Kick-off: palm-sized hand-controlled quadcopter

Our customer is a toy brand that sells only through its own web shop. It wants a small caged quadcopter with a faceted light dome on top. The craft flies without a transmitter: a child holds out a hand and it moves away. Plan for 200,000 a year. It will sell at about $30, so the factory cost must stay under $9, assembled and tested.

Users are eight and older and fly it indoors.

- Size: at most 100 x 100 x 55 mm. Mass: at most 35 g.
- Label rating: 3.7 V, 8.8 W in hover. Flight time: 0.09 h, about 5.4 minutes.
- It must notice a hand 150 mm away on any of its four sides, and one below it.
- A 10 mm rod, our measure for a child's finger, must not reach the turning blades from above.
- It must still fly after a 1 m fall onto a hard floor. Parcels get dropped, and most returns of such toys are for broken or dead craft.
- Children will pick it up by the dome, so that must take 5 N sideways at its top.
- It charges from the micro-USB leads that the brand already stocks: 5 V, with a plug grip up to 10.6 mm wide and 8.5 mm high.
- Toy safety rules: the battery can be reached only with a tool, and the fastener stays with the product when it is open.
- The buyer must be able to replace damaged propellers at home, without mixing them up.

The maker is an injection moulder of toys with hand-assembly benches, and buys in electronics. Its moulds take four side slides at most, and it has no ultrasonic welding.

# The design

**Five and a half minutes at 8.8 W**

The label rating and the flight time settle most of this craft. 8.8 W for 0.09 h is 0.79 Wh. A single lithium polymer cell of 220 mAh holds 0.22 x 3.7 = 0.81 Wh and weighs about 6 g, so it just covers the flight. A 300 mAh cell adds about 2 g. Hover power goes with mass to the power 1.5, so the craft would then draw 9.7 W and break the rating. I take the 220 mAh cell and have to keep the weight down.

Moving away from a hand on any side needs thrust that tilts in every direction. A coaxial pair of 80 mm rotors would fit the envelope and even hover on less power, but it needs a swashplate and at least two servos. Four fixed-pitch propellers need only four motor speeds. Diagonal pairs turn the same way, so their torques cancel in hover.

I set the propellers at 33.6 mm on a 41.5 mm pitch, which leaves 7.9 mm between neighbouring tips. Four discs make 3,550 mm². At 30 g the ideal hover power is √(0.294³ / (2 x 1.2 x 0.00355)) = 1.7 W. With about a fifth of the cell's power reaching the air, my estimate for motors this small, that is 8.8 W. At the 35 g limit it would be 11 W, so my own target is 30 g. Stretching the craft from 90 to 100 mm gives discs 11% wider, but about 2.8 g more plastic. Power then rises by 3%, so I stay at 90 mm.

Brushless motors would last longer, but each needs three half-bridges, 24 transistors in all. Brushed coreless motors need one MOSFET each, and at $9 that decides it. How many flights the brushes last has to be tested, since dead craft come back. I buy 6 x 15 mm motors with a 0.8 mm shaft and press the propellers straight on, without gears. A propeller needs about 0.41 mN m at 38,000 rpm. At 0.5 mN m per ampere, less friction, that is 0.92 A. The voltage adds up: 2.0 V of back-EMF, 0.95 V in winding and switch, and 0.75 V in cell and plugs make 3.7 V. The firmware limits each motor to 1.4 A. Four make 5.6 A, and 5.7 A with lamps and electronics, under the 6 A at which the cell's protection opens. Its tolerance has to be agreed with the cell's maker.

**Noticing a hand**

A camera or four distance sensors would cost too much. I put one 3 mm infrared lamp in a tube at each mid-side, one looking down, and a single 38 kHz receiver low at the front of the battery box, facing down. The lamps are pulsed in turn, so one receiver knows which of them a hand has lit. Black heat-shrink shuts the backs of the side lamps. The down lamp's tip sits 3 mm above the box's floor, so that the floor shades the receiver.

**One frame for everything**

The lower frame is one polypropylene moulding: rim, guards, motor pods, legs, arms and spokes. Separate pods would add four joints that could let a motor lean. The four sensor tubes need four slides, all that the maker's moulds take, so nothing else on the frame may have an undercut. The cable nibs are therefore moulded through windows in the spokes.

ABS would be stiffer. But the frame, cage, cover, box and door weigh about 11 g in PP and would weigh 1.8 g more in ABS. That costs 9% more power and brings the flight to 5.1 minutes. PP also bends in a fall where thin ABS cracks. Most walls are 0.7 to 1 mm.

Each can is pushed down onto a ledge between three crush ribs, which centre it. The inner cover puts a cap over each can, 6.2 mm inside, so all four go on even if the two mouldings' centres differ slightly. The cover also closes the motor leads' channels and holds the control board down. Four 1.4 x 6 mm screws, driven from below, pass through the battery box and the frame into the cover, so one set joins three mouldings.

The upper cage is a separate PP grille, 0.75 mm thick, arched over the propellers. Its widest gap between rings is 8.1 mm, which stops the 10 mm rod. Eight pins locate it and four screws hold it, since welding isn't available and the buyer has to reach the propellers. It lifts off over the dome.

The dome is clear polycarbonate, glued to a hollow ABS post, because glue doesn't hold on untreated PP. The lamp board lies between them and its lead runs down the post. A 5 N push at the dome's top acts 18.8 mm above the post's shoulder: 94 N mm over a section modulus of 16.6 mm³ is 5.7 MPa. Even tripled by the sharp corner there, that is 17 MPa, against about 40 MPa for ABS.

**Battery, charging and leads**

The cell lies flat in a box under the deck, with a foam pad on it, beneath two bars that keep it off the switch. With age it can swell by about a tenth of its 7 mm. The bars lie 1.05 mm above it and the 1.5 mm foam squashes to about 0.3 mm, which leaves 0.75 mm. That is only 0.05 mm more than the swelling, so the bars' height has to be set by the maker's figure for an aged cell. A 1 mm pad under bars at 0.7 mm would leave only 0.5 mm. The door slides up from below. Hooks at its foot and pegs at its top take the pulls, and one captive screw keeps it up. The USB receptacle sits in the box and not on the board, so the plug pushes on plastic and not on solder joints. Its centre is at 13.7 mm, so an 8.5 mm grip reaches 17.95 mm and passes under the spoke at 18.1 mm.

Motor leads rise in a groove of each pod and run along the arm. Sensor leads run in the spokes under the nibs. These, the dome's, the receiver's and the charging leads all end in plugs at the board. The dome's, receiver's and charging leads have a loop of slack, so they can be plugged in before the parts close. The battery's plug is joined outside the box and then laid in.

**Building and opening it**

1. Push the side lamps and motors into the frame.
2. Fit receiver, receptacle and board to the box, and offer it up from below.
3. Plug in the motors' and side lamps' leads.
4. Join post, lamp board, dome and cover, plug in the dome's lead, lower them on, and drive four screws.
5. Slide in the cell and shut the door.
6. Press on the propellers, then fit the cage with four screws.

The anticlockwise propellers carry a small raised dot on each blade, and so do the cover's arms at their motors. A buyer removes four screws to change one.

**Check against the brief**

- Size: met, 90 x 90 x 46.2 mm against 100 x 100 x 55 mm.
- Mass: 30 g worked out against 35 g; to be weighed.
- Rating and flight time: 0.81 Wh / 8.8 W is 5.5 minutes, but only if the whole capacity is used. To be tested; the margin is thin. If a cell gives less than 97% of it in hover, the craft must get lighter. One gram more makes it 9.2 W and 5.3 minutes, so the changes below need weight saved elsewhere.
- Hand at 150 mm: I estimate 185 mm on the worst side with a weak receiver. To be tested, as is the sensing below.
- Rod from above: missed. It can't pass the gaps, but the grille gives. A corner rib on its own sinks about 2 mm per newton, so roughly 3 N at its middle could close the 5.6 mm above the propeller's hub there. How much the rings help is to be tested, but a child can push harder than that. The grille must be made so stiff that a child's finger can't push it onto a propeller. How deep its ribs and rings must be, and what they then weigh, has to be worked out.
- 1 m fall: to be tested.
- Dome push: the post holds. The cover's collar is only 2.4 mm deep, so the stress in its 0.8 mm wall has to be worked out and the joint is to be tested.
- Charging plug: fits on nominal sizes, with only 0.15 mm to spare under the spoke. The tolerances of frame, box and receptacle have to be added up against that; to be tested with the brand's leads.
- Battery access: missed. The door meets the rule, since its screw stays in it. The four screws that hold the box also need a tool, but they aren't captive, so taking the whole box off misses the second half of the rule. Those four must be captive too. How the box's 1 mm ears can hold them, and still let their threads come clear of the cover, has to be worked out.
- Propeller change: the screwed cage gives access and the dots tell the two kinds apart; the force to pull one off its shaft is to be tested.
- Slides and welding: met. The frame uses four slides, the box one, and nothing is welded.
- Cost: not costed. Brushed motors, one receiver, no gears and the single frame serve it. Parts, moulding, assembly and testing must be priced against the $9 before release, and moulds and benches planned for 200,000 a year.

There are weak spots that I accept. Full thrust inside the cage is about 39 gf by estimate, only 1.3 times the weight, so the craft climbs gently and suits still air. The receiver's lens is 2 mm off the floor, so a deep carpet will touch it.

I don't accept another, which is a miss. The underside is open for airflow, with gaps up to about 15 mm, so a finger can reach the blades from below. The gaps must be closed to less than the 10 mm rod, also where it comes in aslant between guard ring and rim. Where the bars go and what they weigh has to be worked out; the cost in thrust is to be tested.

The model that follows has none of these yet: the stiffer grille, the closed underside and the captive screws for the box. Before its release they must be made, mass, power and flight time worked out again, and the rod pressed on a running sample from above and below.

design.py (build123d, millimetres) builds the pieces and their assembly, and ends with product, the parts list, where each made piece names the folder of its shop programs. Its other words: bodies: what moves as one, the first standing still; joins: how the copies of a body hold; joints: a tree, each at 0 in the pose drawn; holds_by: the pair that keeps a setting, or hand, or load; stops: copies that meet at the end of a range; cables: drawn only; order: each copy with the way it comes from, and how far; show: about six seconds of the product at work; yearly: how many are made in a year; spec: the ratings, loads, sizes and flows of such a product; drives: what moves each axis; balances: it walks, flies, swims or balances; tolerances: datums, sizes and fits that matter, by piece. Part 1 of 2:

FILE: design.py
"""Hand-controlled caged quadcopter, 90 mm, with a faceted light dome."""
import math

from build123d import *


# Whole craft
WIDTH = 90
ROTOR_PITCH = 41.5
ROTOR_R = ROTOR_PITCH / math.sqrt(2)
WALL = 0.8  # PP mouldings
BOX_WALL = 1
POST_WALL = 1.2  # ABS
DRAFT = 1
RIB_DRAFT = 0.6
SHUT_DRAFT = 3  # where the mould's halves close on each other
PRESS = 0.04  # interference on a diameter
FIRM_PRESS = 0.09
CRUSH = 0.2  # on a diameter, over ribs and beads
LEAD_IN = 0.3
SIDES = (0, 90, 180, 270)
CORNERS = (45, 135, 225, 315)

# Rim: a rounded square through which the outermost ring bulges at each mid-side
RIM_FLATS = 87.4
RIM_CORNER_R = 24
RIM_BLEND_R = 20
RIM_DRAFT = 5
RIM_EDGE_R = 0.7
SEAM_Z = 31
BAND_WALL = 0.9
BAND_FLANGE = 2.1
LIP_INSET = 2.6
LIP_Z = 28
LOWER_BAND_Z = 29.2
PIN_D = 1.3
PIN_HOLE_D = 1.5  # a slip fit: the screws hold the cage
PIN_L = 2.2
PIN_CORNER_R = 50.5
RIM_FLANK = (41.8, 9.5)  # a screw on one flank of each port, a pin on the other
RECESS_D = 3.2
RECESS_Z = 29.3
PRY_NOTCH = (17, 6, 0.9)  # for a nail, in the seam at the back: x, width, depth

# Upper grille: an arch over the propellers, as radius and height
ARCH = ((11.4, 35.5), (17, 38.2), (24, 39.5), (32.5, 39.4), (42, 37.1), (54, 33))
GRILLE_T = 0.75
RINGS = ((17.2, 1.1), (24.1, 0.75), (32.5, 1.2), (42.2, 2))  # radius, width
CAGE_H = max(z for _, z in ARCH) + 1 - SEAM_Z
HUB_R = ARCH[0][0]
HUB_Z = ARCH[0][1]
HUB_BORE_R = 10.55  # the cage lifts off over the dome
CORNER_RIB_W = 2.8
SIDE_RIB_W = 1.5
WINDOW_R = 0.8
RIB_EDGE_R = 0.28

# Lower guards
DECK_Z = 18.1
FLOOR_Z = DECK_Z + WALL
COVER_Z = 22
PARTING_Z = 18.75
GUARD_RING_R = 35.3
GUARD_RING_Z = 18.65
GUARD_RING_W = 1.3
GUARD_RING_T = 0.8
GUARD_W = 3.4
GUARD_T = 1.6
GUARD_BEND_R = 36.2
GUARD_OUTER_R = 52
GUARD_INNER_R = 48.9
GUARD_KNEE_Z = 26
SPOKE_W = 3.2
SPOKE_H = 2.4
SPOKE_BEND_R = 33.6
SPOKE_END = (43, 24.6)
TIE = (19.3, 19.4, 2.3)  # bars from pod to pod: distance from the middle, underside, height
ARM_W = 6.2
ISLAND = (6.4, 2.6, 19.7)  # parts a motor's leads round the screw: length, width, top
CLIPS = ((23, 1), (28, -1), (32.5, 1))  # nibs over a spoke's wires: radius, side
CLIP = (1.2, 0.55, 0.7)  # length, gap that a wire passes, thickness
GUSSET = 3.2

# Sensor ports, for T-1 (3 mm) lamps
PORT_D = 6
PORT_Z = 26.8
PORT_INNER_R = 39.6
LED_D = 3
PORT_BORE_D = 3.05
PORT_RIB = (0.4, 2.2)  # crush ribs: width, length
LED_FLANGE_D = 3.8
LED_FLANGE_T = 1
LED_L = 4.5
LED_PITCH = 2.54
LED_LEG = 0.5
LED_BEND = 2  # from the flange to where the legs turn down
LED_TAIL_Z = 21.6  # where they are soldered to the wires, in the spoke's channel
LED_TAIL_PITCH = 0.76
SLEEVE_D = 0.7
BOOT = (4.1, 1)  # black, over the flange and back, so that no light leaks to the receiver: diameter, length behind the flange

# Coreless motor 6 x 15
MOTOR_D = 6
MOTOR_L = 15
MOTOR_Z = 25.6
MOTOR_RECESS = 0.4
SHAFT_D = 0.8
SHAFT_OUT = 4.5
NOSE_D = 2.2

# Pods and legs
POD_D = 7.8  # fuller toward the top for its wall and draft
POD_BALL_R = 3.7
POD_LEDGE_R = 2.55
POD_RIB = (0.9, 7.5)  # crush ribs: width, length
POD_WINDOW = (3.8, 1.7, 9.4)  # width, distance from the axis, top
POD_MULLION = 0.7
GROOVE_R = 0.9  # way for the motor's leads
GROOVE_Z = 9.15
LEAD_RISE = 3.38  # where the leads go up, from the motor's axis
LEAD_BEND = 1.75
LEG_L = 7.6
LEG_FOOT_D = 2.5
LEG_ROOT_D = 3.2

# Propellers
PROP_D = 33.6
PROP_PITCH = 22
PROP_ROOT_ANGLE = 30
PROP_Z = 27
PROP_HUB_D = 2.7
PROP_HUB_H = 6.2
PROP_BORE_D = 0.75  # press fit on the 0.8 mm motor shaft
PROP_BORE_BAND = 0.03  # plus or minus
PROP_BORE_L = MOTOR_Z + SHAFT_OUT - PROP_Z  # the shaft bottoms in it, which keeps the hub off the cap
BLADE_Z = 4
BLADE_T = 0.8  # the thinnest that fills in PP
BLADE_EDGE = 0.36
BLADE_BELLY = 0.08  # of the underside, below the chord
PIP = (0.9, 0.25)  # marks the anticlockwise propellers and their motors' arms: diameter, height
PIP_ARM_R = 23.3
BLADE = ((0.7, 2), (2.6, 3), (5, 4.6), (8, 5.6), (11, 5.7), (13.8, 5.1), (15.7, 4), (PROP_D / 2, 2))  # radius, width
ROTORS = {"rear right": (45, 17, -1), "rear left": (135, 148, 1), "front left": (225, 84, -1), "front right": (315, 3, 1)}  # corner, blade angle, hand

# Central housing and its cover
BODY_R = 14.6
CROWN_Z = 27.4
CROWN_R = 8
CREASE_R = 11.6
CREASE_W = 0.5
CAP_D = 7.7
CAP_T = 0.7
CAP_PLAY = 0.2  # on a can's diameter: the pod alone centres its motor
POST_SPIGOT_D = 5.8
POST_SPIGOT_L = 2.4
POST_FIT_BAND = 0.08  # of the spigot, and of its collar
POST_BEAD_L = 1  # a ring that springs through the cover's collar
CLAMP_D = 1.2  # pegs that hold the board down
FENCE = (7.1, 21)  # ring that keeps the dome's lead coiled: radius, lower edge

# Battery box and door
BOX_Z = 4.8
BOX_W = 23.3
BOX_LEFT = -15.6
BOX_RIGHT = 13.1
BOX_EDGE_R = 0.9
BOX_RIB = (8.2, 1.2, 13)  # x, width, y of its face
DOOR_GAP = 0.1
MOUTH_FLARE = (1.2, 30)  # inside the open ends of box and door: length, angle
DOOR_RIGHT = 16.1
DECK_RIGHT = 17.2
DOOR_HOOK_Y = 6  # two T-shaped hooks lie in notches of the floor
DOOR_HOOK = (8.8, 1.4, 5.2, 2.4)  # its head: x, length, width, height
DOOR_NECK_W = 2.8
DOOR_PEG = (6.6, 2.6, 1.2)  # two pegs stand in slots of the deck: y, width, height
DOOR_LUG_T = 2
LEDGES = ((-5.6, 11.4), (5.6, 11.4), (-2.4, -12.5), (2.4, -12.5))
GUIDE_Y = 10.4  # ribs beside the cell
BARS = (-8.4, 3)  # x of the bars that hold the cell down, each over a vent
BAR = (1.8, 1.6)  # width, height
BAR_RAMP = 0.5
CHARGE_BOSS = (12.2, 17.2)  # at the back: width, y of its face
STATUS_AT = (-10.7, 5.9)  # a lamp and its window on each side of the switch
SLIDE_FIT = 0.1

# Thread-forming screws 1.4 x 6
SCREW_D = 1.4
SCREW_L = 6
SCREW_HEAD = (2.7, 1.16)
PILOT_D = 1.1
CLEAR_D = 1.6
BOSS_D = 3
EAR_W = 4
ARM_SCREW_R = 19.4
DOOR_SCREW = (18.4, 3)
WAIST = (0.95, 2.2)  # of the door's captive screw: diameter, length
CAPTIVE_D = 1.15  # the hole in the door's lug, through which its thread is driven once
SCREW_Z = DECK_Z - BOX_WALL

# Dome and its post
DOME_R = 10.1
DOME_WALL = 1
DOME_SKIRT = 1.3
DOME_CENTRE = 0.6
FACET_DEPTH = 0.4
FACETS = ((11, 20, 0), (27, 20, 9), (42, 15, 0), (57, 12, 15), (73, 6, 0), (90, 1, 0))  # latitude, count, turn
DOME_RIB_R = 7.3
POST_FOOT_D = 6.6
POST_HEAD_D = 8.4
FLANGE_R = DOME_R - DOME_WALL
SKIRT_R = DOME_R + 0.2
LUG_R = 11.6
GATE_FLAT = 0.5  # at the back of the flange, so that the gate's stub clears the cage
POST_BORE_D = 3.8  # passes the plug of the dome's lead

# Boards
BOARD_T = 0.8
BOARD_R = 13.4
BOARD_TOP = DECK_Z + BOARD_T
KEY_W = 1.4
KEY_DEPTH = 0.7
KEY_ANGLE = 22.5
LAMP_BOARD_R = 7.9
LAMP_HOLES = ((-1, 0), (1, 0))
LAMP_HOLE_D = 0.6
LAMP_SOCKET_Y = 4.6
SOCKET_R = 10.2
FRONT_SOCKET_R = 7.5
SWITCH_X = -11.6
CHARGE_Y = 7.4  # socket for the lead of the USB receptacle
PIGTAIL_HOLES = ((4.3, -9.3), (5.2, -11.05))  # plus, minus
PIGTAIL_HOLE_D = 1
EMITTER_Y = -11.9
EMITTER_Z = BOX_Z + 4  # its tip: so far up that the floor shades the receiver
EMITTER_HOLE_D = 0.8
RECEIVER_SOCKET_AT = (-3.6, 1)

# Bought electrical parts
SOCKET = (4.2, 4.3, 1.4)  # JST ACH, two ways
PLUG = (2.9, 3.4, 1.1)
CONTACT_PITCH = 1.2
CONTACT_D = 0.4
BATTERY_PLUG = (6.2, 6.3, 3)  # BT2.0, each half: width, length, thickness
BATTERY_NOSE = (4.8, 3.6, 1.9)
BATTERY_PITCH = 2
BATTERY_PLUG_X = 12.3
USB = (7.5, 5, 2.45)  # shell of a micro-USB B receptacle: width, depth, height
USB_MOUTH = (6.9, 3.5, 1.85)
USB_COLLAR = (9.6, 0.9, 4)
USB_Z = 13.7  # a micro-USB plug's grip, 10.6 x 8.5 at most, passes under the spoke
USB_TAIL = 0.6
SWITCH = (9, 3.6, 3.5)
SWITCH_PEGS = (6.8, 0.9)  # spacing, hole
LEVER = (2, 5, 1.5)
SWITCH_TRAVEL = 2
RECEIVER = (5, 6.95, 2.8)  # Vishay Minicast
RECEIVER_LENS = (2, 2.5)  # radius, distance from the tip
RECEIVER_LEGS = (1.7, 1.6, 0.5)  # pitch, length, thickness
RECEIVER_AT = (-5.05, -13.6, 6.8)  # the edge between its back and its foot
RECEIVER_GRIP = 2.4  # depth of its pocket in the box
CELL = (22.5, 20, 7)
CELL_GUARD = (4, 18, 3.6)
CELL_X = -14
CELL_Z = BOX_Z + BOX_WALL
PAD = (17, 15, 1.5)  # stuck on the cell; the bars squeeze it to 1.05, and squashed to 0.3 it leaves 0.75 for swelling
PAD_CORNER_R = 1.5
PAD_X = -4.5
BAR_Z = CELL_Z + CELL[2] + 0.7 * PAD[2]
MOTOR_WIRE = 0.55
SIGNAL_WIRE = 0.5
CELL_WIRE = 1.1
LAMP_LOOP_R = 5.6
RECEIVER_LOOP = (2.6, -5.6)  # slack that lets the board lift off the box: radius, y
CHARGE_LOOP = (2, 7)  # the same

UP = (Align.CENTER, Align.CENTER, Align.MIN)
DOWN = (Align.CENTER, Align.CENTER, Align.MAX)


def lean(height, angle=DRAFT):
    return height * math.tan(math.radians(angle))


def turned(angle, x, y=0, z=0):
    """A point or direction turned about the upright axis."""
    c, s = math.cos(math.radians(angle)), math.sin(math.radians(angle))
    return [x * c - y * s, x * s + y * c, z]


CORNER_PINS = [tuple(turned(a, PIN_CORNER_R)[:2]) for a in CORNERS]
FLANK_PINS = [tuple(turned(a, RIM_FLANK[0], -RIM_FLANK[1])[:2]) for a in SIDES]
RIM_SCREWS = [tuple(turned(a, *RIM_FLANK)[:2]) for a in SIDES]
PINS = CORNER_PINS + FLANK_PINS


def rim_outline(inset=0.0, z=0.0):
    with BuildSketch(Plane.XY.offset(z)) as outline:
        RectangleRounded(RIM_FLATS - 2 * inset, RIM_FLATS - 2 * inset, RIM_CORNER_R - inset)
        Circle(WIDTH / 2 - inset)
        fillet([v for v in outline.vertices() if abs(math.hypot(v.X, v.Y) - WIDTH / 2 + inset) < 1e-4 and min(abs(v.X), abs(v.Y)) > 1], RIM_BLEND_R + inset)
    return outline.sketch


def rim_body(*levels):
    """A solid through outlines of the rim, each given as inset and height."""
    return Solid.make_loft([rim_outline(*level).face().outer_wire() for level in levels], ruled=True)


def under_arch(drop=0.0):
    """All that lies under the grille's top face, lowered by drop."""
    arch = [(r, z - drop) for r, z in ARCH]
    with BuildPart() as body:
        with BuildSketch(Plane.XZ):
            with BuildLine():
                Polyline(arch[-1], (arch[-1][0], DECK_Z), (0, DECK_Z), (0, arch[0][1]), arch[0])
                Spline(*arch)
            make_face()
        revolve(axis=Axis.Z)
    return body.part


def grille_windows():
    """Five windows between a side rib and a corner rib, mirrored and repeated four times."""
    with BuildSketch() as windows:
        add(rim_outline(BAND_FLANGE))
        Polygon((0, 0), (WIDTH, 0), (WIDTH, WIDTH), align=None, mode=Mode.INTERSECT)
        for radius, width in RINGS:
            with BuildSketch(mode=Mode.SUBTRACT):
                Circle(radius + width / 2)
                Circle(radius - width / 2, mode=Mode.SUBTRACT)
        Circle(HUB_R + 0.15, mode=Mode.SUBTRACT)
        Rectangle(2 * WIDTH, SIDE_RIB_W, mode=Mode.SUBTRACT)
        Rectangle(2 * WIDTH, CORNER_RIB_W, rotation=CORNERS[0], mode=Mode.SUBTRACT)
    with BuildSketch() as rounded:
        for window in windows.faces():
            add(Face(window.outer_wire().offset_2d(-WINDOW_R).offset_2d(WINDOW_R)))
        mirror(about=Plane.XZ)
    with BuildSketch() as pattern:
        with PolarLocations(0, 4):
            add(rounded.sketch)
    return pattern.sketch


def inside_band(inset, drop):
    """The solid under the arch and inside the leaning band."""
    with BuildPart() as body:
        add(rim_body((inset, SEAM_Z), (inset + lean(CAGE_H, RIM_DRAFT), SEAM_Z + CAGE_H)))
        add(under_arch(drop), mode=Mode.INTERSECT)
    return body.part


def make_upper_cage():
    with BuildPart() as cage:
        add(inside_band(0, 0))
        fillet([e for e in cage.edges() if e.bounding_box().min.Z > SEAM_Z + 1 and min(math.hypot(v.X, v.Y) for v in e.vertices()) > RIM_FLATS / 2 - 1], RIM_EDGE_R)
        add(inside_band(BAND_WALL, GRILLE_T), mode=Mode.SUBTRACT)
        extrude(Pos(0, 0, SEAM_Z) * grille_windows(), amount=CAGE_H, dir=(0, 0, 1), mode=Mode.SUBTRACT)
        grille = cage.faces().filter_by(lambda face: len(face.inner_wires()) > 4).sort_by(Axis.Z)[-1]
        fillet([e for wire in grille.inner_wires() for e in wire.edges()], RIB_EDGE_R)
        Cylinder(HUB_BORE_R, SEAM_Z + CAGE_H, align=UP, mode=Mode.SUBTRACT)
        with BuildPart():  # bosses under the rim, with pins and pilot holes
            with Locations(*[(x, y, SEAM_Z) for x, y in PINS]):
                Cone(PIN_D / 2 + 0.35, PIN_D / 2 + 0.35 + lean(CAGE_H), CAGE_H, align=UP)
            with Locations(*[(x, y, SEAM_Z) for x, y in RIM_SCREWS]):
                Cone(BOSS_D / 2 - 0.05, BOSS_D / 2 - 0.05 + lean(CAGE_H), CAGE_H, align=UP)
            add(inside_band(BAND_WALL / 2, GRILLE_T / 2), mode=Mode.INTERSECT)
            with Locations(*[(x, y, SEAM_Z) for x, y in PINS]):
                Cylinder(PIN_D / 2, PIN_L - LEAD_IN, align=DOWN)
                with Locations((0, 0, -PIN_L)):
                    Cone(PIN_D / 2 - 0.2, PIN_D / 2, LEAD_IN, align=UP)
        with Locations(*[(x, y, SEAM_Z) for x, y in RIM_SCREWS]):
            Cylinder(PILOT_D / 2, RECESS_Z + SCREW_L + 0.6 - SEAM_Z, align=UP, mode=Mode.SUBTRACT)
            Cone(SCREW_D / 2, PILOT_D / 2, LEAD_IN, align=UP, mode=Mode.SUBTRACT)
    return cage.part


def pod_room():
    """The inside of a pod about its own axis: a ledge for the motor, three crush ribs that grip its can, and the groove for the leads toward -x."""
    seat, bore = MOTOR_Z - MOTOR_L, MOTOR_D / 2
    width, length = POD_RIB
    with BuildPart() as rib:
        for rise, crest, wide in ((0, bore - CRUSH / 2, width), (length, bore - 0.01, 0.6 * width), (length + 2, bore + 0.3, 0.5 * width)):
            with BuildSketch(Plane.XY.offset(seat + rise)):
                Polygon((crest, -wide / 3), (bore + 0.4, -wide), (bore + 0.4, wide), (crest, wide / 3), align=None)
        loft(ruled=True)
    with BuildPart() as room:
        with BuildSketch(Plane.XZ):
            with BuildLine():
                bowl = TangentArc((0, LEG_L + WALL), (POD_LEDGE_R - 0.1, seat - 1), tangent=(1, 0))
                Polyline(bowl @ 1, (POD_LEDGE_R, seat), (bore, seat), (bore + lean(COVER_Z - seat), COVER_Z), (0, COVER_Z), (0, LEG_L + WALL))
            make_face()
        revolve(axis=Axis.Z)
        with PolarLocations(MOTOR_D / 2, 1, 180):
            add(round_ended(GROOVE_R - 0.08, GROOVE_R + 0.14, GROOVE_Z, COVER_Z))
        with BuildPart():  # dip in which the leads turn under the motor
            with Locations((LEAD_BEND - LEAD_RISE, 0, seat + MOTOR_RECESS)):
                Cylinder(LEAD_BEND + MOTOR_WIRE / 2, 2 * MOTOR_WIRE, rotation=(90, 0, 0))
            split(bisect_by=Plane.XY.offset(seat - MOTOR_RECESS), keep=Keep.BOTTOM)
        with PolarLocations(0, 3):
            add(rib.part, mode=Mode.SUBTRACT)
    return room.part


def round_ended(low_r, high_r, low_z, high_z):
    """A drafted pillar with a rounded foot."""
    with BuildPart() as pillar:
        with Locations((0, 0, low_z)):
            Cone(low_r, high_r, high_z - low_z, align=UP)
        fillet(pillar.edges().sort_by(Axis.Z)[0], 0.7 * low_r)
    return pillar.part


def pod():
    equator = (POD_BALL_R, LEG_L + math.sqrt(POD_BALL_R ** 2 - LEG_ROOT_D ** 2 / 4))
    with BuildPart() as body:
        with BuildSketch(Plane.XZ) as half:
            with BuildLine():
                Polyline(equator, (POD_D / 2, PARTING_Z), (POD_D / 2 - lean(COVER_Z - PARTING_Z), COVER_Z), (0, COVER_Z), (0, 0),
                         (LEG_FOOT_D / 2, 0), (LEG_ROOT_D / 2, LEG_L))
                TangentArc(equator, (LEG_ROOT_D / 2, LEG_L), tangent=(0, -1))
            make_face()
            fillet(half.vertices().group_by(Axis.Y)[0].sort_by(Axis.X)[-1], 0.6)
        revolve(axis=Axis.Z)
        with PolarLocations(MOTOR_D / 2, 1, 180):
            add(round_ended(GROOVE_R + WALL - 0.13, GROOVE_R + WALL + 0.05, GROOVE_Z - WALL + 0.1, PARTING_Z))
    return body.part


def drafted_bar(width, z, draft):
    """A bar along +x that has this width at height z; it widens upward, or narrows if the draft is negative."""
    low, high = [(width / 2 + lean(level - z, draft), level) for level in (DECK_Z - 1, SEAM_Z + 1)]
    with BuildPart() as bar:
        with BuildSketch(Plane.YZ):
            Polygon(low, high, (-high[0], high[1]), (-low[0], low[1]), align=None)
        extrude(amount=WIDTH)
    return bar.part


def corner_arm():
    """Wire channel, pod and guard rib, along +x."""
    foot = ROTOR_R - MOTOR_D / 2 - GROOVE_R - WALL + 0.3
    with BuildPart() as arm:
        with BuildSketch(Plane.XZ):
            with BuildLine():
                TangentArc((GUARD_BEND_R, DECK_Z), (GUARD_OUTER_R, GUARD_KNEE_Z), tangent=(1, 0))
                Polyline((GUARD_OUTER_R, GUARD_KNEE_Z), (GUARD_OUTER_R + 0.1, SEAM_Z), (GUARD_INNER_R + 0.1, SEAM_Z), (GUARD_INNER_R, GUARD_KNEE_Z))
                TangentArc((GUARD_BEND_R, DECK_Z + GUARD_T), (GUARD_INNER_R, GUARD_KNEE_Z), tangent=(1, 0))
                Polyline((GUARD_BEND_R, DECK_Z + GUARD_T), (ROTOR_R, DECK_Z + GUARD_T), (ROTOR_R, DECK_Z), (GUARD_BEND_R, DECK_Z))
            make_face()
        extrude(amount=GUARD_W, both=True)
        add(drafted_bar(GUARD_W, GUARD_KNEE_Z, RIB_DRAFT), mode=Mode.INTERSECT)
        with BuildSketch(Plane.YZ.offset(BODY_R - 1.5)):
            with Locations((0, DECK_Z)):
                Trapezoid(ARM_W, COVER_Z - DECK_Z, 90 - DRAFT, align=(Align.CENTER, Align.MIN))
        extrude(amount=ROTOR_R - BODY_R + 1.5)
        with BuildSketch(Plane.XZ):
            Polygon((foot - GUSSET, DECK_Z), (foot, DECK_Z - GUSSET), (foot, DECK_Z), align=None)
        extrude(amount=WALL / 2, both=True)
        with Locations((ROTOR_R, 0, 0)):
            add(pod())
    return arm.part


def side_spoke():
    """Spoke and sensor port, along +x."""
    with BuildPart() as spoke:
        with BuildSketch(Plane.XZ):
            with BuildLine():
                TangentArc((SPOKE_BEND_R, DECK_Z), SPOKE_END, tangent=(1, 0))
                Line(SPOKE_END, (PORT_INNER_R, SPOKE_END[1]))
                TangentArc((SPOKE_BEND_R, DECK_Z + SPOKE_H), (PORT_INNER_R, SPOKE_END[1]), tangent=(1, 0))
                Polyline((SPOKE_BEND_R, DECK_Z + SPOKE_H), (BODY_R - 0.5, DECK_Z + SPOKE_H), (BODY_R - 0.5, DECK_Z), (SPOKE_BEND_R, DECK_Z))
            make_face()
        extrude(amount=SPOKE_W, both=True)
        add(drafted_bar(SPOKE_W, COVER_Z, -RIB_DRAFT), mode=Mode.INTERSECT)
        with BuildSketch(Plane.YZ.offset(PORT_INNER_R)) as port:
            with Locations((0, PORT_Z)):
                Circle(PORT_D / 2)
                Rectangle(PORT_D, PORT_D / 2, align=(Align.CENTER, Align.MIN))
            fillet(port.vertices().group_by(Axis.Y)[-1], 0.9)
        extrude(amount=WIDTH / 2 - PORT_INNER_R)
        with BuildSketch(Plane.XZ):  # draft on the port's two ends
            top, bottom = PORT_Z + PORT_D / 2, PORT_Z - PORT_D / 2
            Polygon((PORT_INNER_R, PORT_Z), (PORT_INNER_R + lean(PORT_D / 2, 2 * DRAFT), top), (PORT_INNER_R, top), align=None)
            Polygon((WIDTH / 2, top), (WIDTH / 2 - lean(PORT_D), bottom), (WIDTH / 2, bottom), align=None)
        extrude(amount=PORT_D, both=True, mode=Mode.SUBTRACT)
    return spoke.part


def spoke_channel():
    with BuildPart() as channel:
        with BuildSketch(Plane.XZ):
            with BuildLine():
                ramp = TangentArc((SPOKE_BEND_R, FLOOR_Z), (PORT_INNER_R, FLOOR_Z + 2), tangent=(1, 0))
                Polyline(ramp @ 1, (PORT_INNER_R, PORT_Z), (BODY_R - 2, PORT_Z), (BODY_R - 2, FLOOR_Z), ramp @ 0)
            make_face()
        extrude(amount=SPOKE_W, both=True)
        add(drafted_bar(SPOKE_W - 2 * WALL, COVER_Z, RIB_DRAFT), mode=Mode.INTERSECT)
        length, gap, thick = CLIP
        top, tip = DECK_Z + SPOKE_H, gap - SPOKE_W / 2 + WALL
        for radius, side in CLIPS:  # nibs from alternate walls, each with a lead-in
            with BuildSketch(Plane.YZ.offset(radius)):
                Polygon(*[(side * y, z) for y, z in ((tip, top - thick), (SPOKE_W, top - thick), (SPOKE_W, top), (tip + LEAD_IN, top), (tip, top - LEAD_IN))][::side], align=None)
            extrude(amount=length / 2, both=True, mode=Mode.SUBTRACT)
    return channel.part


def clip_windows():
    """Openings in the spokes' floors, through which the undersides of the nibs are moulded."""
    length, gap, thick = CLIP
    width = SPOKE_W - 2 * WALL - gap
    with BuildPart() as windows:
        with PolarLocations(0, 4):
            with Locations(*[(radius, side * gap / 2, DECK_Z) for radius, side in CLIPS]):
                Box(length + 0.2, width, SPOKE_H - thick, align=UP)
    return windows.part


def arm_channel():
    with BuildPart() as channel:
        with BuildSketch(Plane.XY.offset(FLOOR_Z)):
            with Locations((BODY_R - 3, 0)):
                Rectangle(ROTOR_R - BODY_R + 3, ARM_W, align=(Align.MIN, Align.CENTER))
            with Locations((ROTOR_R, 0)):
                Circle(POD_D / 2, mode=Mode.SUBTRACT)
                Rectangle(POD_D, 2 * GROOVE_R - 0.2, align=(Align.MAX, Align.CENTER))
        extrude(amount=COVER_Z - FLOOR_Z)
        add(drafted_bar(ARM_W - 2 * WALL - 0.1, COVER_Z, RIB_DRAFT), mode=Mode.INTERSECT)
        length, width, top = ISLAND
        with BuildSketch(Plane.XY.offset(FLOOR_Z)):  # the leads lie on either side of it, below the cover's boss
            with Locations((ARM_SCREW_R, 0)):
                Ellipse(length / 2, width / 2)
        extrude(amount=top - FLOOR_Z, mode=Mode.SUBTRACT)
    return channel.part


def port_bore(start=PORT_INNER_R, end=WIDTH / 2):
    """Seat of a T-1 lamp along +x, with four crush ribs behind its lens."""
    with BuildPart() as bore:
        with BuildSketch(Plane.YZ.offset(start)):
            with Locations((0, PORT_Z)):
                Circle(PORT_BORE_D / 2)
        extrude(amount=end - start)
        with BuildSketch(Plane.YZ.offset(start)):
            with Locations((0, PORT_Z)):
                with PolarLocations((LED_D - CRUSH) / 2, 4, CORNERS[0]):
                    Rectangle(CRUSH, PORT_RIB[0], align=(Align.MIN, Align.CENTER))
        extrude(amount=PORT_INNER_R + PORT_RIB[1] - start, mode=Mode.SUBTRACT)
    return bore.part


def box_outline(inset, right, z):
    """Plan of the battery bay, with its round belly and the boss for the USB receptacle."""
    with BuildSketch(Plane.XY.offset(z)) as outline:
        with Locations((BOX_LEFT + inset, 0)):
            Rectangle(right - BOX_LEFT - inset, BOX_W - 2 * inset, align=(Align.MIN, Align.CENTER))
        fillet(outline.vertices().group_by(Axis.X)[0], 1.6 - inset)
        with BuildSketch():
            Circle(BODY_R + 0.2 - inset)
            Rectangle(BOX_W, 3 * BODY_R, mode=Mode.INTERSECT)
        Rectangle(CHARGE_BOSS[0] - 2 * inset, CHARGE_BOSS[1] - inset, align=(Align.CENTER, Align.MIN))
        fillet(outline.vertices().group_by(Axis.Y)[-1], 1.4 - inset)
    return outline.sketch


def rim_recesses():
    """Room under the rim's bosses, in which the screws' heads lie sunk."""
    with BuildPart() as recesses:
        with Locations(*[(x, y, DECK_Z) for x, y in FLANK_PINS + RIM_SCREWS]):
            Cone(RECESS_D / 2 + lean(RECESS_Z - DECK_Z, 3 * DRAFT), RECESS_D / 2, RECESS_Z - DECK_Z, align=UP)
    return recesses.part


def pry_notch():
    x, width, depth = PRY_NOTCH
    with BuildPart() as notch:
        with BuildSketch(Plane.XZ.offset(-RIM_FLATS / 2)):
            with Locations((x, SEAM_Z)):
                Trapezoid(width, depth, 60, rotation=180, align=(Align.CENTER, Align.MIN))
        extrude(amount=LIP_INSET, both=True)
    return notch.part


DOOR_PEGS = [(DOOR_RIGHT - BOX_WALL / 2, s * DOOR_PEG[0], DECK_Z) for s in (-1, 1)]


def make_lower_frame():
    with BuildPart() as frame:
        add(rim_body((0, SEAM_Z), (lean(SEAM_Z - LOWER_BAND_Z, RIM_DRAFT), LOWER_BAND_Z), (LIP_INSET - 0.5, LIP_Z)))
        add(rim_body((BAND_WALL + 0.3, SEAM_Z), (LIP_INSET, LIP_Z + WALL), (LIP_INSET, LIP_Z)), mode=Mode.SUBTRACT)
        add(pry_notch(), mode=Mode.SUBTRACT)
        with BuildSketch(Plane.XY.offset(GUARD_RING_Z)):
            Circle(GUARD_RING_R + GUARD_RING_W / 2)
            Circle(GUARD_RING_R - GUARD_RING_W / 2, mode=Mode.SUBTRACT)
        extrude(amount=GUARD_RING_T)
        with PolarLocations(TIE[0], 4):
            with Locations((0, 0, TIE[1])):
                Box(WALL, 2 * TIE[0] - 2, TIE[2], align=UP)
        extrude(box_outline(0, DECK_RIGHT, DECK_Z), amount=WALL, dir=(0, 0, 1))  # deck over the battery box
        with Locations(*DOOR_PEGS):
            Box(BOX_WALL + 2 * SLIDE_FIT, DOOR_PEG[1] + 4 * SLIDE_FIT, WALL, align=UP, mode=Mode.SUBTRACT)
        with BuildSketch(Plane.XY.offset(DECK_Z)):  # tongue that closes the notch over the USB receptacle
            with Locations((0, CHARGE_BOSS[1] - BOX_WALL / 2)):
                Rectangle(USB[0], BOX_WALL - 0.1)
        extrude(amount=USB_Z + USB[2] / 2 + SLIDE_FIT - DECK_Z, taper=DRAFT)
        with Locations((0, 0, DECK_Z)):
            Cone(BODY_R - 0.05, BODY_R - 0.12, COVER_Z - DECK_Z, align=UP)
        with PolarLocations(0, 4, CORNERS[0]):
            add(corner_arm())
        with PolarLocations(0, 4):
            add(side_spoke())
        with Locations((*DOOR_SCREW, DECK_Z)):  # boss for the door's screw, tied to deck, spoke and bar
            Cone(BOSS_D / 2 + 0.1, BOSS_D / 2, SCREW_L - DOOR_LUG_T, align=UP)
            Cylinder(PILOT_D / 2, SCREW_L, align=UP, mode=Mode.SUBTRACT)
            Cone(SCREW_D / 2, PILOT_D / 2, LEAD_IN, align=UP, mode=Mode.SUBTRACT)
        with Locations(*[(x, y, RECESS_Z) for x, y in FLANK_PINS + RIM_SCREWS]):
            Cylinder(BOSS_D / 2, SEAM_Z - RECESS_Z, align=UP)
        add(rim_recesses(), mode=Mode.SUBTRACT)
        with Locations(*[(x, y, RECESS_Z) for x, y in RIM_SCREWS]):
            Cylinder(CLEAR_D / 2, SEAM_Z - RECESS_Z, align=UP, mode=Mode.SUBTRACT)
        with Locations(*[(x, y, SEAM_Z) for x, y in PINS]):  # sockets for the cage's pins
            Cylinder(PIN_HOLE_D / 2, SEAM_Z - LIP_Z, align=DOWN, mode=Mode.SUBTRACT)
            Cone(PIN_HOLE_D / 2, PIN_HOLE_D / 2 + 0.15, LEAD_IN, align=DOWN, mode=Mode.SUBTRACT)
        with Locations((0, 0, DECK_Z)):  # room for the board
            Cone(BOARD_R + 0.2, BOARD_R + 0.26, COVER_Z - DECK_Z, align=UP, mode=Mode.SUBTRACT)
        with Locations(Rot(0, 0, KEY_ANGLE) * Pos(BOARD_R - KEY_DEPTH + 0.2, 0, DECK_Z)):  # key that clocks it
            Box(1.2, KEY_W - 0.3, 2, align=(Align.MIN, Align.CENTER, Align.MIN))
        with Locations(*[(x, s * (BOX_W / 2 - BOX_WALL - SLIDE_FIT - WALL / 2), DECK_Z) for x in (BOX_LEFT + 2.8, BOX_RIGHT - 2.4) for s in (-1, 1)]):
            Box(1.2, WALL, 1.2, align=DOWN)  # pilots inside the battery box
        with Locations(*[(BOX_RIGHT + 0.5, s * (BATTERY_PLUG[1] + 2 * SLIDE_FIT + WALL / 2), DECK_Z) for s in (-1, 1)]):
            Box(2.4, WALL, 1.4, align=DOWN)  # the cell's plug and socket lie between these, and cannot part
        with PolarLocations(0, 4):
            add(spoke_channel(), mode=Mode.SUBTRACT)
            add(port_bore(), mode=Mode.SUBTRACT)
        add(clip_windows(), mode=Mode.SUBTRACT)
        with PolarLocations(0, 4, CORNERS[0]):
            add(arm_channel(), mode=Mode.SUBTRACT)
        with PolarLocations(ROTOR_R, 4, CORNERS[0]):
            add(pod_room(), mode=Mode.SUBTRACT)
        with PolarLocations(ARM_SCREW_R, 4, CORNERS[0]):
            with Locations((0, 0, DECK_Z)):
                Cylinder(CLEAR_D / 2, ISLAND[2] - DECK_Z, align=UP, mode=Mode.SUBTRACT)
        width, near, top = POD_WINDOW
        with GridLocations(ROTOR_PITCH, ROTOR_PITCH + 2 * near + POD_D / 2, 2, 2):
            with Locations(*[(s * (width + POD_MULLION) / 4, 0, top) for s in (-1, 1)]):
                Box((width - POD_MULLION) / 2, POD_D / 2, top - LEG_L, align=DOWN, mode=Mode.SUBTRACT)
    return frame.part


def cover_room():
    """The hollow under the central cover."""
    collar = POST_SPIGOT_D / 2 + WALL
    with BuildPart() as room:
        with BuildSketch(Plane.XZ):
            with BuildLine():
                ThreePointArc((BODY_R - 0.95, COVER_Z + 0.6), (CROWN_R, CROWN_Z - 2.15), (collar, CROWN_Z - 1.05))
                Polyline((collar, CROWN_Z - 1.05), (collar - 0.03, CROWN_Z - POST_SPIGOT_L), (0, CROWN_Z - POST_SPIGOT_L), (0, COVER_Z), (BODY_R - 0.9, COVER_Z),
                         (BODY_R - 0.95, COVER_Z + 0.6))
            make_face()
        revolve(axis=Axis.Z)
    return room.part


def pip():
    """A low round dot that stands on z = 0, with its root sunk."""
    diameter, height = PIP
    with BuildPart() as dot:
        with Locations((0, 0, height)):
            Cone(diameter / 2 + height, diameter / 2 - height, 2 * height, align=DOWN)
    return dot.part


def make_inner_cover():
    cap_h = MOTOR_Z + CAP_T - COVER_Z
    with BuildPart() as cap:
        Cone(CAP_D / 2, CAP_D / 2 - 0.05, cap_h, align=UP)
        fillet(cap.edges().sort_by(Axis.Z)[-1], 0.8)
    with BuildPart() as cover:
        with BuildSketch(Plane.XZ) as half:
            with BuildLine():
                Polyline((0, CROWN_Z), (0, COVER_Z), (BODY_R, COVER_Z), (BODY_R - 0.1, COVER_Z + 1.3), (CREASE_R + 0.3, COVER_Z + 2.6),
                         (CREASE_R - 0.1, COVER_Z + 2.55), (CREASE_R - 0.2, COVER_Z + 3.05))
                RadiusArc((CREASE_R - 0.2, COVER_Z + 3.05), (CROWN_R + 0.1, CROWN_Z - 1.15), -20)
                Line((CROWN_R + 0.1, CROWN_Z - 1.15), (CROWN_R, CROWN_Z - 0.8))
                RadiusArc((CROWN_R, CROWN_Z - 0.8), (POST_FOOT_D / 2 + 0.3, CROWN_Z), -25)
                Line((POST_FOOT_D / 2 + 0.3, CROWN_Z), (0, CROWN_Z))
            make_face()
            fillet(half.vertices().sort_by(Axis.X)[-2], 0.8)
        revolve(axis=Axis.Z)
        for angle in SIDES:  # four raised creases across the middle band
            with BuildSketch(Plane.XZ.rotated((0, 0, angle))):
                Polygon((CROWN_R - 0.2, CROWN_Z - 1.5), (CREASE_R - 0.3, COVER_Z + 2.6), (CREASE_R - 0.3, COVER_Z + 3.35), (CROWN_R - 0.2, CROWN_Z - 0.8), align=None)
            extrude(amount=CREASE_W / 2, both=True)
        with PolarLocations(BODY_R - 1.5, 4, CORNERS[0]):  # arms that close the wire channels
            with Locations((0, 0, COVER_Z)):
                Box(ROTOR_R - BODY_R + 1.5, ARM_W - 0.1, WALL, align=(Align.MIN, Align.CENTER, Align.MIN))
        add(cover_room(), mode=Mode.SUBTRACT)
        radius, low = FENCE
        with BuildSketch(Plane.XZ):
            Polygon((radius - 0.35, low), (radius + 0.35, low), (radius + 0.4, CROWN_Z - 1.5), (radius - 0.4, CROWN_Z - 1.5), align=None)
        revolve(axis=Axis.Z)
        with Locations(*[tuple(turned(a, PIP_ARM_R, 0, COVER_Z + WALL)) for a, _, hand in ROTORS.values() if hand > 0]):
            add(pip())
        with PolarLocations(ROTOR_R, 4, CORNERS[0]):  # caps that hold the motors down
            bore = (MOTOR_D + CAP_PLAY) / 2
            with Locations((0, 0, COVER_Z)):
                add(cap.part)
                Cone(bore + 0.05, bore, MOTOR_Z - COVER_Z, align=UP, mode=Mode.SUBTRACT)
                Cone(bore + 0.2, bore, 0.5, align=UP, mode=Mode.SUBTRACT)
                Cylinder(NOSE_D / 2 + 0.15, cap_h, align=UP, mode=Mode.SUBTRACT)
        with PolarLocations(ARM_SCREW_R, 4, CORNERS[0]):  # screw bosses
            foot, floor = ISLAND[2], SCREW_Z + SCREW_L + 0.6
            with Locations((0, 0, foot)):
                Cone(BOSS_D / 2 - 0.05, BOSS_D / 2, COVER_Z - foot, align=UP)
            with Locations((0, 0, COVER_Z + WALL)):
                Cone(BOSS_D / 2, BOSS_D / 2 - 0.35, floor - COVER_Z - 0.1, align=UP)
            with Locations((0, 0, foot)):
                Cylinder(PILOT_D / 2, floor - foot, align=UP, mode=Mode.SUBTRACT)
                Cone(SCREW_D / 2, PILOT_D / 2, LEAD_IN, align=UP, mode=Mode.SUBTRACT)
        with Locations(*[(x, y, BOARD_TOP) for x, y in LEDGES]):
            Cone(CLAMP_D / 2, CLAMP_D / 2 + 0.1, COVER_Z + 1.7 - BOARD_TOP, align=UP)
        with Locations((0, 0, CROWN_Z)):  # socket for the post
            Cylinder(POST_SPIGOT_D / 2, POST_SPIGOT_L, align=DOWN, mode=Mode.SUBTRACT)
    return cover.part


def box_body(inset, right, bottom):
    """The box's plan, drafted from the deck down."""
    slope = lean(DECK_Z - bottom)
    return Solid.make_loft([box_outline(inset, right, DECK_Z).face().outer_wire(), box_outline(inset + slope, right - slope, bottom).face().outer_wire()], ruled=True)


def box_notches():
    """Openings in the box's top edge for the switch's lever, the two lamps and the USB receptacle"""
    usb_depth = DECK_Z - USB_Z + USB[2] / 2
    openings = [(180, -BOX_LEFT, 0, LEVER[0] + SWITCH_TRAVEL + 1.4, 2.8), *[(180, -BOX_LEFT, s * STATUS_AT[1], 2, 2.8) for s in (-1, 1)],
                (90, CHARGE_BOSS[1], 0, USB[0] + SLIDE_FIT + 2 * lean(usb_depth, SHUT_DRAFT), usb_depth)]
    with BuildPart() as notches:
        for angle, face, aside, width, depth in openings:
            with BuildSketch(Plane.YZ.rotated((0, 0, angle)).offset(face - BOX_WALL - 0.5)):
                with Locations((aside, DECK_Z)):
                    Trapezoid(width, depth, 90 - SHUT_DRAFT, rotation=180, align=(Align.CENTER, Align.MIN))
            extrude(amount=3)
    return notches.part


def flared_mouth(end, way, reach):
    """The room in an open end of the battery bay, and as far as reach beyond it; the side walls' inner edges lean apart toward the deck."""
    length, angle = MOUTH_FLARE
    foot = BOX_W / 2 - BOX_WALL - lean(DECK_Z - CELL_Z) + 0.05
    with BuildPart() as mouth:
        for z in (CELL_Z, DECK_Z):
            x, spread = end - way * lean(DECK_Z - z), lean(z - CELL_Z, SHUT_DRAFT)
            side = [(x - way * length, foot + spread - lean(length, angle)), (x, foot + spread), (end + way * (reach + spread), foot + spread)]
            with BuildSketch(Plane.XY.offset(z)):
                Polygon(*([(u, -v) for u, v in side] + side[::-1])[::way], align=None)
        loft(ruled=True)
    return mouth.part


def box_mouth():
    return flared_mouth(BOX_RIGHT, 1, DOOR_RIGHT - BOX_RIGHT)


def vent_width(z):
    """Of the room under a bar, and of the posts at its ends."""
    return BAR[0] + 0.2 + 2 * lean(BAR_Z + BAR_RAMP - z, SHUT_DRAFT)


def bar_vents():
    """The room under each bar, down through the floor; it leaves a ramp on the side from which the cell comes."""
    low, high, reach = BOX_Z - BOX_WALL, BAR_Z + BAR_RAMP, GUIDE_Y + 0.2
    foot, shoulder, crest = [vent_width(z) / 2 for z in (low, BAR_Z, high)]
    with BuildPart() as vents:
        with BuildSketch(Plane.XZ):
            with Locations(*[(x, 0) for x in BARS]):
                Polygon((-foot, low), (foot, low), (crest, high), (crest - 1.6 * BAR_RAMP, BAR_Z), (-shoulder, BAR_Z), align=None)
        extrude(amount=BOX_W, both=True)
        with BuildSketch(Plane.YZ):
            with Locations((0, low)):
                Trapezoid(2 * reach, DECK_Z - low, 90 - RIB_DRAFT, align=(Align.CENTER, Align.MIN))
        extrude(amount=BOX_W, both=True, mode=Mode.INTERSECT)
    return vents.part


def receiver_pocket(length=RECEIVER_GRIP):
    """Seat of a Minicast receiver between crush ribs, open toward -y; behind its shoulder a ramp leads plug and wires up into the box."""
    width, _, thick = RECEIVER
    x, y, top = RECEIVER_AT
    with BuildPart() as pocket:
        with BuildSketch(Plane.XZ.offset(-y)):
            with Locations((x, top - thick / 2)):
                Rectangle(width + SLIDE_FIT, thick + SLIDE_FIT)
        extrude(amount=length)
        with Locations(*[(x + s * (width - CRUSH + 1) / 2, y, top - thick / 2) for s in (-1, 1)]):
            Box(1, RECEIVER_GRIP - 2 * LEAD_IN, PORT_RIB[0], align=(Align.CENTER, Align.MAX, Align.CENTER), mode=Mode.SUBTRACT)
        with BuildSketch(Plane.YZ.offset(x)):
            low, high = top - thick + 0.5, top + SLIDE_FIT / 2
            Polygon((y, low), (-GUIDE_Y - CELL_Z + low, low), (-GUIDE_Y, CELL_Z), (-GUIDE_Y, high), (y, high), align=None)
        extrude(amount=width / 2 - 0.35, both=True)
    return pocket.part


def door_hooks(play=0.0):
    """Plan of the two T-shaped hooks at the door's foot."""
    x, length, width, _ = DOOR_HOOK
    with BuildSketch(Plane.XY.offset(BOX_Z)) as hooks:
        with Locations(*[(x - play, s * DOOR_HOOK_Y) for s in (-1, 1)]):
            Rectangle(length + 2 * play, width + 2 * play, align=(Align.MIN, Align.CENTER))
            Rectangle(BOX_RIGHT + BOX_WALL - x, DOOR_NECK_W + 2 * play, align=(Align.MIN, Align.CENTER))
    return hooks.sketch


USB_FACE = CHARGE_BOSS[1] - 0.1
USB_COLLAR_Y = USB_FACE - BOX_WALL - SLIDE_FIT  # its outer face


def make_battery_box():
    rib_x, rib_w, rib_y = BOX_RIB
    with BuildPart() as holder:  # round the receiver's foot
        x, y, top = RECEIVER_AT
        low, high = top - RECEIVER[2] - WALL, top + WALL
        with BuildSketch(Plane.YZ.offset(x)):
            Polygon((y - RECEIVER_GRIP, low), (-GUIDE_Y - 1.6, low), (-GUIDE_Y + 0.8, BOX_Z + 0.4), (-GUIDE_Y + 0.8, high), (y - RECEIVER_GRIP, high), align=None)
        extrude(amount=RECEIVER[0] / 2 + WALL, both=True)
        fillet(holder.edges().filter_by(Axis.Y).group_by(Axis.Z)[0], WALL)
    with BuildPart() as post:  # at each end of a bar
        for z in (CELL_Z, BAR_Z + BAR[1]):
            with BuildSketch(Plane.XY.offset(z)):
                Rectangle(vent_width(z), 1 - 2 * lean(z - CELL_Z, RIB_DRAFT))
        loft(ruled=True)
    with BuildPart() as box:
        add(box_body(0, BOX_RIGHT, BOX_Z))
        fillet([e for e in box.faces().sort_by(Axis.Z)[0].edges() if e.center().X < BOX_RIGHT - 1], BOX_EDGE_R - 0.2)
        add(holder.part)
        with BuildSketch(Plane.XY.offset(DECK_Z)):  # upright ribs beside the belly
            with GridLocations(2 * rib_x, 2 * rib_y - 2, 2, 2):
                Rectangle(rib_w + 0.2, 2)
        extrude(amount=-(DECK_Z - CELL_Z), taper=RIB_DRAFT)
        with BuildSketch(Plane.XY.offset(SCREW_Z)):  # ears
            with PolarLocations(ARM_SCREW_R - 2.5, 4, CORNERS[0]):
                SlotCenterToCenter(5, EAR_W)
            with Locations((BOX_RIGHT - 0.1, 0)):
                Rectangle(EAR_W, BOX_W + 2 * SLIDE_FIT, align=(Align.MIN, Align.CENTER), mode=Mode.SUBTRACT)
        extrude(amount=BOX_WALL)
        add(box_body(BOX_WALL, DOOR_RIGHT, CELL_Z), mode=Mode.SUBTRACT)
        with BuildPart():  # all inside
            with BuildSketch(Plane.XY.offset(CELL_Z)):  # ribs that guide the cell, carry the board and shield the emitter
                with Locations(*[(x, math.copysign(GUIDE_Y + 2, y)) for x, y in LEDGES]):
                    Rectangle(BOX_WALL, 4)
            extrude(amount=DECK_Z - CELL_Z, taper=RIB_DRAFT)
            with BuildSketch(Plane.XY.offset(CELL_Z)):  # the wall behind the USB receptacle, and the stops of its collar
                with Locations((0, GUIDE_Y + 0.5)):
                    Rectangle(CHARGE_BOSS[0] - BOX_WALL, 1)
                with Locations(*[(s * (USB[0] / 2 + 1), USB_COLLAR_Y - USB_COLLAR[1] - 0.5) for s in (-1, 1)]):
                    Rectangle(1.9, 1)
            extrude(amount=BAR_Z + BAR[1] - CELL_Z, taper=RIB_DRAFT)
            with Locations(*[(x, s * (GUIDE_Y + 0.5)) for x in BARS for s in (-1, 1)]):
                add(post.part)
            with Locations(*[(x, 0, BAR_Z) for x in BARS]):
                Box(BAR[0], 2 * GUIDE_Y + 1, BAR[1], align=UP)
            add(box_body(BOX_WALL / 2, DOOR_RIGHT, BOX_Z), mode=Mode.INTERSECT)
        with Locations((0, 0, DECK_Z)):
            with PolarLocations(ARM_SCREW_R, 4, CORNERS[0]):
                Cylinder(CLEAR_D / 2, BOX_WALL, align=DOWN, mode=Mode.SUBTRACT)
        add([box_mouth(), box_notches(), bar_vents(), receiver_pocket()], mode=Mode.SUBTRACT)
        extrude(door_hooks(SLIDE_FIT), amount=BOX_WALL, dir=(0, 0, 1), mode=Mode.SUBTRACT)
        with Locations((0, EMITTER_Y, BOX_Z)):  # window of the down emitter
            Cylinder(LED_D / 2 + SLIDE_FIT, BOX_WALL, align=UP, mode=Mode.SUBTRACT)
    return box.part


def door_block(left, right, width, bottom, corner_r):
    """A drafted block that hangs from the deck, rounded at its outer corners."""
    with BuildPart() as block:
        with BuildSketch(Plane.XY.offset(DECK_Z)) as plan:
            with Locations((left, 0)):
                Rectangle(right - left, width, align=(Align.MIN, Align.CENTER))
            fillet(plan.vertices().group_by(Axis.X)[-1], corner_r)
        extrude(amount=bottom - DECK_Z, taper=DRAFT)
    return block.part


def door_room():
    """The door's hollow, and the room over its hooks."""
    with BuildPart() as room:
        add(door_block(BOX_RIGHT, DOOR_RIGHT - BOX_WALL, BOX_W - 2 * BOX_WALL, CELL_Z, 0.6))
        add(flared_mouth(BOX_RIGHT + DOOR_GAP, -1, BOX_RIGHT - DOOR_HOOK[0] + 2))
    return room.part


GUARD_END = CELL_X + CELL[0] + CELL_GUARD[0]
GUARD_TOP = CELL_Z + (CELL[2] + CELL_GUARD[2]) / 2


def make_battery_door():
    """It slides up from below: hooks at its foot and pegs at its top take every push and pull, and the screw only keeps it up."""
    x, length, width, height = DOOR_HOOK
    with BuildPart() as door:
        add(door_block(BOX_RIGHT + DOOR_GAP, DOOR_RIGHT, BOX_W, BOX_Z, 1.2))
        fillet([e for e in door.faces().sort_by(Axis.Z)[0].edges() if e.center().X > BOX_RIGHT + 0.5], BOX_EDGE_R)
        with BuildSketch(Plane.XY.offset(DECK_Z)):  # lug for its screw
            with Locations(DOOR_SCREW):
                Circle(EAR_W / 2)
                Rectangle(DOOR_SCREW[0] - DOOR_RIGHT + 0.5, EAR_W, align=(Align.MAX, Align.CENTER))
                Circle(CAPTIVE_D / 2, mode=Mode.SUBTRACT)
        extrude(amount=-DOOR_LUG_T)
        add(door_room(), mode=Mode.SUBTRACT)
        extrude(door_hooks(), amount=BOX_WALL, dir=(0, 0, 1))
        with BuildSketch(Plane.XY.offset(CELL_Z)):  # the hooks' heads rise as lead-ins, and stop the cell
            with Locations(*[(x, s * DOOR_HOOK_Y) for s in (-1, 1)]):
                Rectangle(length, width, align=(Align.MIN, Align.CENTER))
        extrude(amount=height - BOX_WALL, taper=8)
        with Locations(*DOOR_PEGS):
            Box(BOX_WALL, *DOOR_PEG[1:], align=UP)
        chamfer(door.edges().group_by(Axis.Z)[-1], LEAD_IN)
    return door.part


def post_room():
    """The wire passage through the post, and the recess for the lamp board."""
    bore, foot = POST_BORE_D / 2, CROWN_Z - POST_SPIGOT_L - POST_BEAD_L
    with BuildPart() as room:
        with BuildSketch(Plane.XZ):
            Polygon((0, foot), (bore - 0.03, foot), (bore, CROWN_Z), (POST_HEAD_D / 2 - POST_WALL, HUB_Z), (LAMP_BOARD_R + SLIDE_FIT, HUB_Z),
                    (LAMP_BOARD_R + SLIDE_FIT, HUB_Z + BOARD_T), (0, HUB_Z + BOARD_T), align=None)
        revolve(axis=Axis.Z)
    return room.part

def make_dome_post():
    spigot, bead = (POST_SPIGOT_D + FIRM_PRESS) / 2, (POST_SPIGOT_D + CRUSH) / 2
    neck, under = CROWN_Z - POST_SPIGOT_L, HUB_Z - POST_WALL
    with BuildPart() as post:
        with BuildSketch(Plane.XZ):
            Polygon((0, neck - POST_BEAD_L), (bead - LEAD_IN, neck - POST_BEAD_L), (bead, neck - LEAD_IN), (spigot, neck), (spigot, CROWN_Z), (POST_FOOT_D / 2, CROWN_Z),
                    (POST_HEAD_D / 2, under), (SKIRT_R, under), (SKIRT_R, HUB_Z), (FLANGE_R - 0.02, HUB_Z), (FLANGE_R - 0.02, HUB_Z + BOARD_T),
                    (0, HUB_Z + BOARD_T), align=None)
        revolve(axis=Axis.Z)
        with PolarLocations(LUG_R, 4, CORNERS[0]):  # lugs that carry the middle of the cage
            with Locations((0, 0, HUB_Z - GRILLE_T)):
                Box(3.4, CORNER_RIB_W, POST_WALL, align=(Align.MAX, Align.CENTER, Align.MAX))
        split(bisect_by=Plane.XZ.offset(GATE_FLAT - SKIRT_R))
        add(post_room(), mode=Mode.SUBTRACT)
        with Locations((0, -LAMP_BOARD_R + KEY_DEPTH - 0.2, HUB_Z)):  # key that clocks the lamp board
            Box(KEY_W - 0.3, 1, BOARD_T, align=(Align.CENTER, Align.MAX, Align.MIN))
    return post.part


def dome_room():
    with BuildPart() as room:
        with BuildSketch(Plane.XZ):
            with BuildLine():
                top = DOME_CENTRE + FLANGE_R - 0.05
                vault = TangentArc((0, top), (FLANGE_R - 0.06, BOARD_T + 0.05), tangent=(1, 0))
                Polyline(vault @ 1, (FLANGE_R + 0.08, BOARD_T), (FLANGE_R + 0.08, 0), (0, 0), (0, top))
            make_face()
        revolve(axis=Axis.Z)
    return room.part


def make_dome():
    ball = DOME_R + FACET_DEPTH
    with BuildPart() as dome:
        with Locations((0, 0, DOME_CENTRE)):
            Sphere(ball)
        split(bisect_by=Plane.XY.offset(DOME_SKIRT))
        for latitude, count, turn in FACETS:
            for k in range(count):
                normal = Vector(turned(turn + 360 * k / count, math.cos(math.radians(latitude)), 0, math.sin(math.radians(latitude))))
                split(bisect_by=Plane(normal * DOME_R + (0, 0, DOME_CENTRE), z_dir=normal), keep=Keep.BOTTOM)
        Cone(SKIRT_R + 0.02, SKIRT_R, DOME_SKIRT, align=UP)
        add(dome_room(), mode=Mode.SUBTRACT)
        with BuildPart():  # ribs that trap the lamp board
            with BuildSketch(Plane.XY.offset(BOARD_T)):
                with PolarLocations(DOME_RIB_R, 4, CORNERS[0]):
                    Rectangle(3, 1, align=(Align.MIN, Align.CENTER))
            extrude(amount=7, taper=-RIB_DRAFT)
            with Locations((0, 0, DOME_CENTRE)):
                Sphere(DOME_R - DOME_WALL / 2, mode=Mode.INTERSECT)
    return dome.part


def blade_slope(radius):
    """Rise of the chord for each millimetre of width, from the geometric pitch."""
    return min(PROP_PITCH / (2 * math.pi * radius), math.tan(math.radians(PROP_ROOT_ANGLE)))


def propeller(hand):
    """Two blades on a hub; hand 1 turns anticlockwise seen from above, -1 clockwise."""
    with BuildPart() as blade:
        for radius, width in BLADE:
            rise = hand * blade_slope(radius) * width / 2
            thick = BLADE_T * math.hypot(1, blade_slope(radius))
            with BuildSketch(Plane.YZ.offset(radius)):
                with BuildLine():
                    upper = ThreePointArc((-width / 2, BLADE_Z - rise + BLADE_EDGE / 2), (0, BLADE_Z + thick - BLADE_BELLY), (width / 2, BLADE_Z + rise + BLADE_EDGE / 2))
                    lower = ThreePointArc((-width / 2, BLADE_Z - rise - BLADE_EDGE / 2), (0, BLADE_Z - BLADE_BELLY), (width / 2, BLADE_Z + rise - BLADE_EDGE / 2))
                    Line(upper @ 0, lower @ 0)
                    Line(upper @ 1, lower @ 1)
                make_face()
        loft()
    with BuildPart() as prop:
        with BuildSketch(Plane.XZ) as half:
            Polygon((0, 0), (PROP_HUB_D / 2 - lean(BLADE_Z), 0), (PROP_HUB_D / 2, BLADE_Z), (PROP_HUB_D / 2 - lean(PROP_HUB_H - BLADE_Z), PROP_HUB_H), (0, PROP_HUB_H), align=None)
            fillet(half.vertices().group_by(Axis.Y)[-1].sort_by(Axis.X)[-1], 1.1)
        revolve(axis=Axis.Z)
        with PolarLocations(0, 2):
            add(blade.part)
        if hand > 0:
            with PolarLocations(BLADE[2][0], 2):
                with Locations(Location((0, 0, BLADE_Z + BLADE_T * math.hypot(1, blade_slope(BLADE[2][0])) - BLADE_BELLY), (PROP_ROOT_ANGLE, 0, 0))):
                    add(pip())
        Cylinder(PROP_BORE_D / 2, PROP_BORE_L, align=UP, mode=Mode.SUBTRACT)
        Cone(SHAFT_D / 2 + 0.12, PROP_BORE_D / 2, LEAD_IN, align=UP, mode=Mode.SUBTRACT)
    return prop.part


def make_propeller_a():
    return propeller(-1)


def make_propeller_b():
    return propeller(1)


EMITTER_HOLES = [(s * LED_PITCH / 2, EMITTER_Y) for s in (-1, 1)]


def board_outline(radius, key_angle):
    with BuildSketch() as outline:
        Circle(radius)
        with PolarLocations(radius, 1, key_angle):
            SlotOverall(2 * KEY_DEPTH + 0.6, KEY_W, mode=Mode.SUBTRACT)
    return outline.sketch


def make_control_board():
    with BuildPart() as board:
        extrude(board_outline(BOARD_R, KEY_ANGLE), amount=BOARD_T)
        with Locations(*EMITTER_HOLES):
            Hole(EMITTER_HOLE_D / 2)
        with Locations(*PIGTAIL_HOLES):
            Hole(PIGTAIL_HOLE_D / 2)
        with Locations(*[(SWITCH_X, s * SWITCH_PEGS[0] / 2) for s in (-1, 1)]):
            Hole(SWITCH_PEGS[1] / 2)
    return board.part


def make_lamp_board():
    with BuildPart() as board:
        extrude(board_outline(LAMP_BOARD_R, -90), amount=BOARD_T)
        with Locations(*LAMP_HOLES):
            Hole(LAMP_HOLE_D / 2)
    return board.part


def make_foam_pad():
    with BuildPart() as pad:
        with BuildSketch():
            RectangleRounded(PAD[0], PAD[1], PAD_CORNER_R)
        extrude(amount=PAD[2])
    return pad.part


def make_motor_can():
    with BuildPart() as can:
        Cylinder(MOTOR_D / 2, MOTOR_L, align=DOWN)
        fillet(can.edges().group_by(Axis.Z)[-1], 0.4)
        Cylinder(NOSE_D / 2, 0.5, align=UP)
        with Locations((0, 0, -MOTOR_L)):
            Cylinder(MOTOR_D / 2 - 0.5, MOTOR_RECESS, align=UP, mode=Mode.SUBTRACT)
        with PolarLocations(MOTOR_D * 0.3, 3, 90):
            Hole(0.35, 0.6)
        with Locations((0, 0, 0.5)):
            Hole(SHAFT_D / 2 + 0.03, MOTOR_L - 1.5)
    return can.part


def make_motor_shaft():
    with BuildPart() as shaft:
        with Locations((0, 0, SHAFT_OUT)):
            Cylinder(SHAFT_D / 2, SHAFT_OUT + MOTOR_L - 3, align=DOWN)
        chamfer(shaft.edges().group_by(Axis.Z)[-1], 0.1)
    return shaft.part


def infrared_lamp(flange_d, legs):
    """T-1 lamp that shines along +z, its flange on z = 0."""
    with BuildPart() as lamp:
        Cylinder(LED_D / 2, LED_L, align=UP)
        fillet(lamp.edges().sort_by(Axis.Z)[-1], LED_D / 2 - 0.1)
        Cylinder(flange_d / 2, LED_FLANGE_T, align=UP)
        with GridLocations(0, LED_PITCH, 1, 2):
            Cylinder(LED_LEG / 2 - 0.03, legs, align=DOWN)
    return lamp.part


def make_side_emitter():
    """A boot shuts its back; its legs are bent toward +x, drawn together and sleeved."""
    boot_d, boot_l = BOOT
    with BuildPart() as emitter:
        add(infrared_lamp(LED_FLANGE_D, LED_BEND))
        Cylinder(boot_d / 2, LED_FLANGE_T, align=UP)
        Cone(LED_PITCH / 2 + SLEEVE_D / 2, boot_d / 2, boot_l, align=DOWN)
        for s in (-1, 1):
            for x, pitch in ((-SLEEVE_D / 2, LED_PITCH), (PORT_Z - LED_TAIL_Z, LED_TAIL_PITCH)):
                with BuildSketch(Plane.YZ.offset(x)):
                    with Locations((s * pitch / 2, -LED_BEND)):
                        Circle(SLEEVE_D / 2)
            loft()
    return emitter.part


def make_down_emitter():
    return infrared_lamp(LED_D, BOARD_TOP + 0.5 - EMITTER_Z - LED_L)
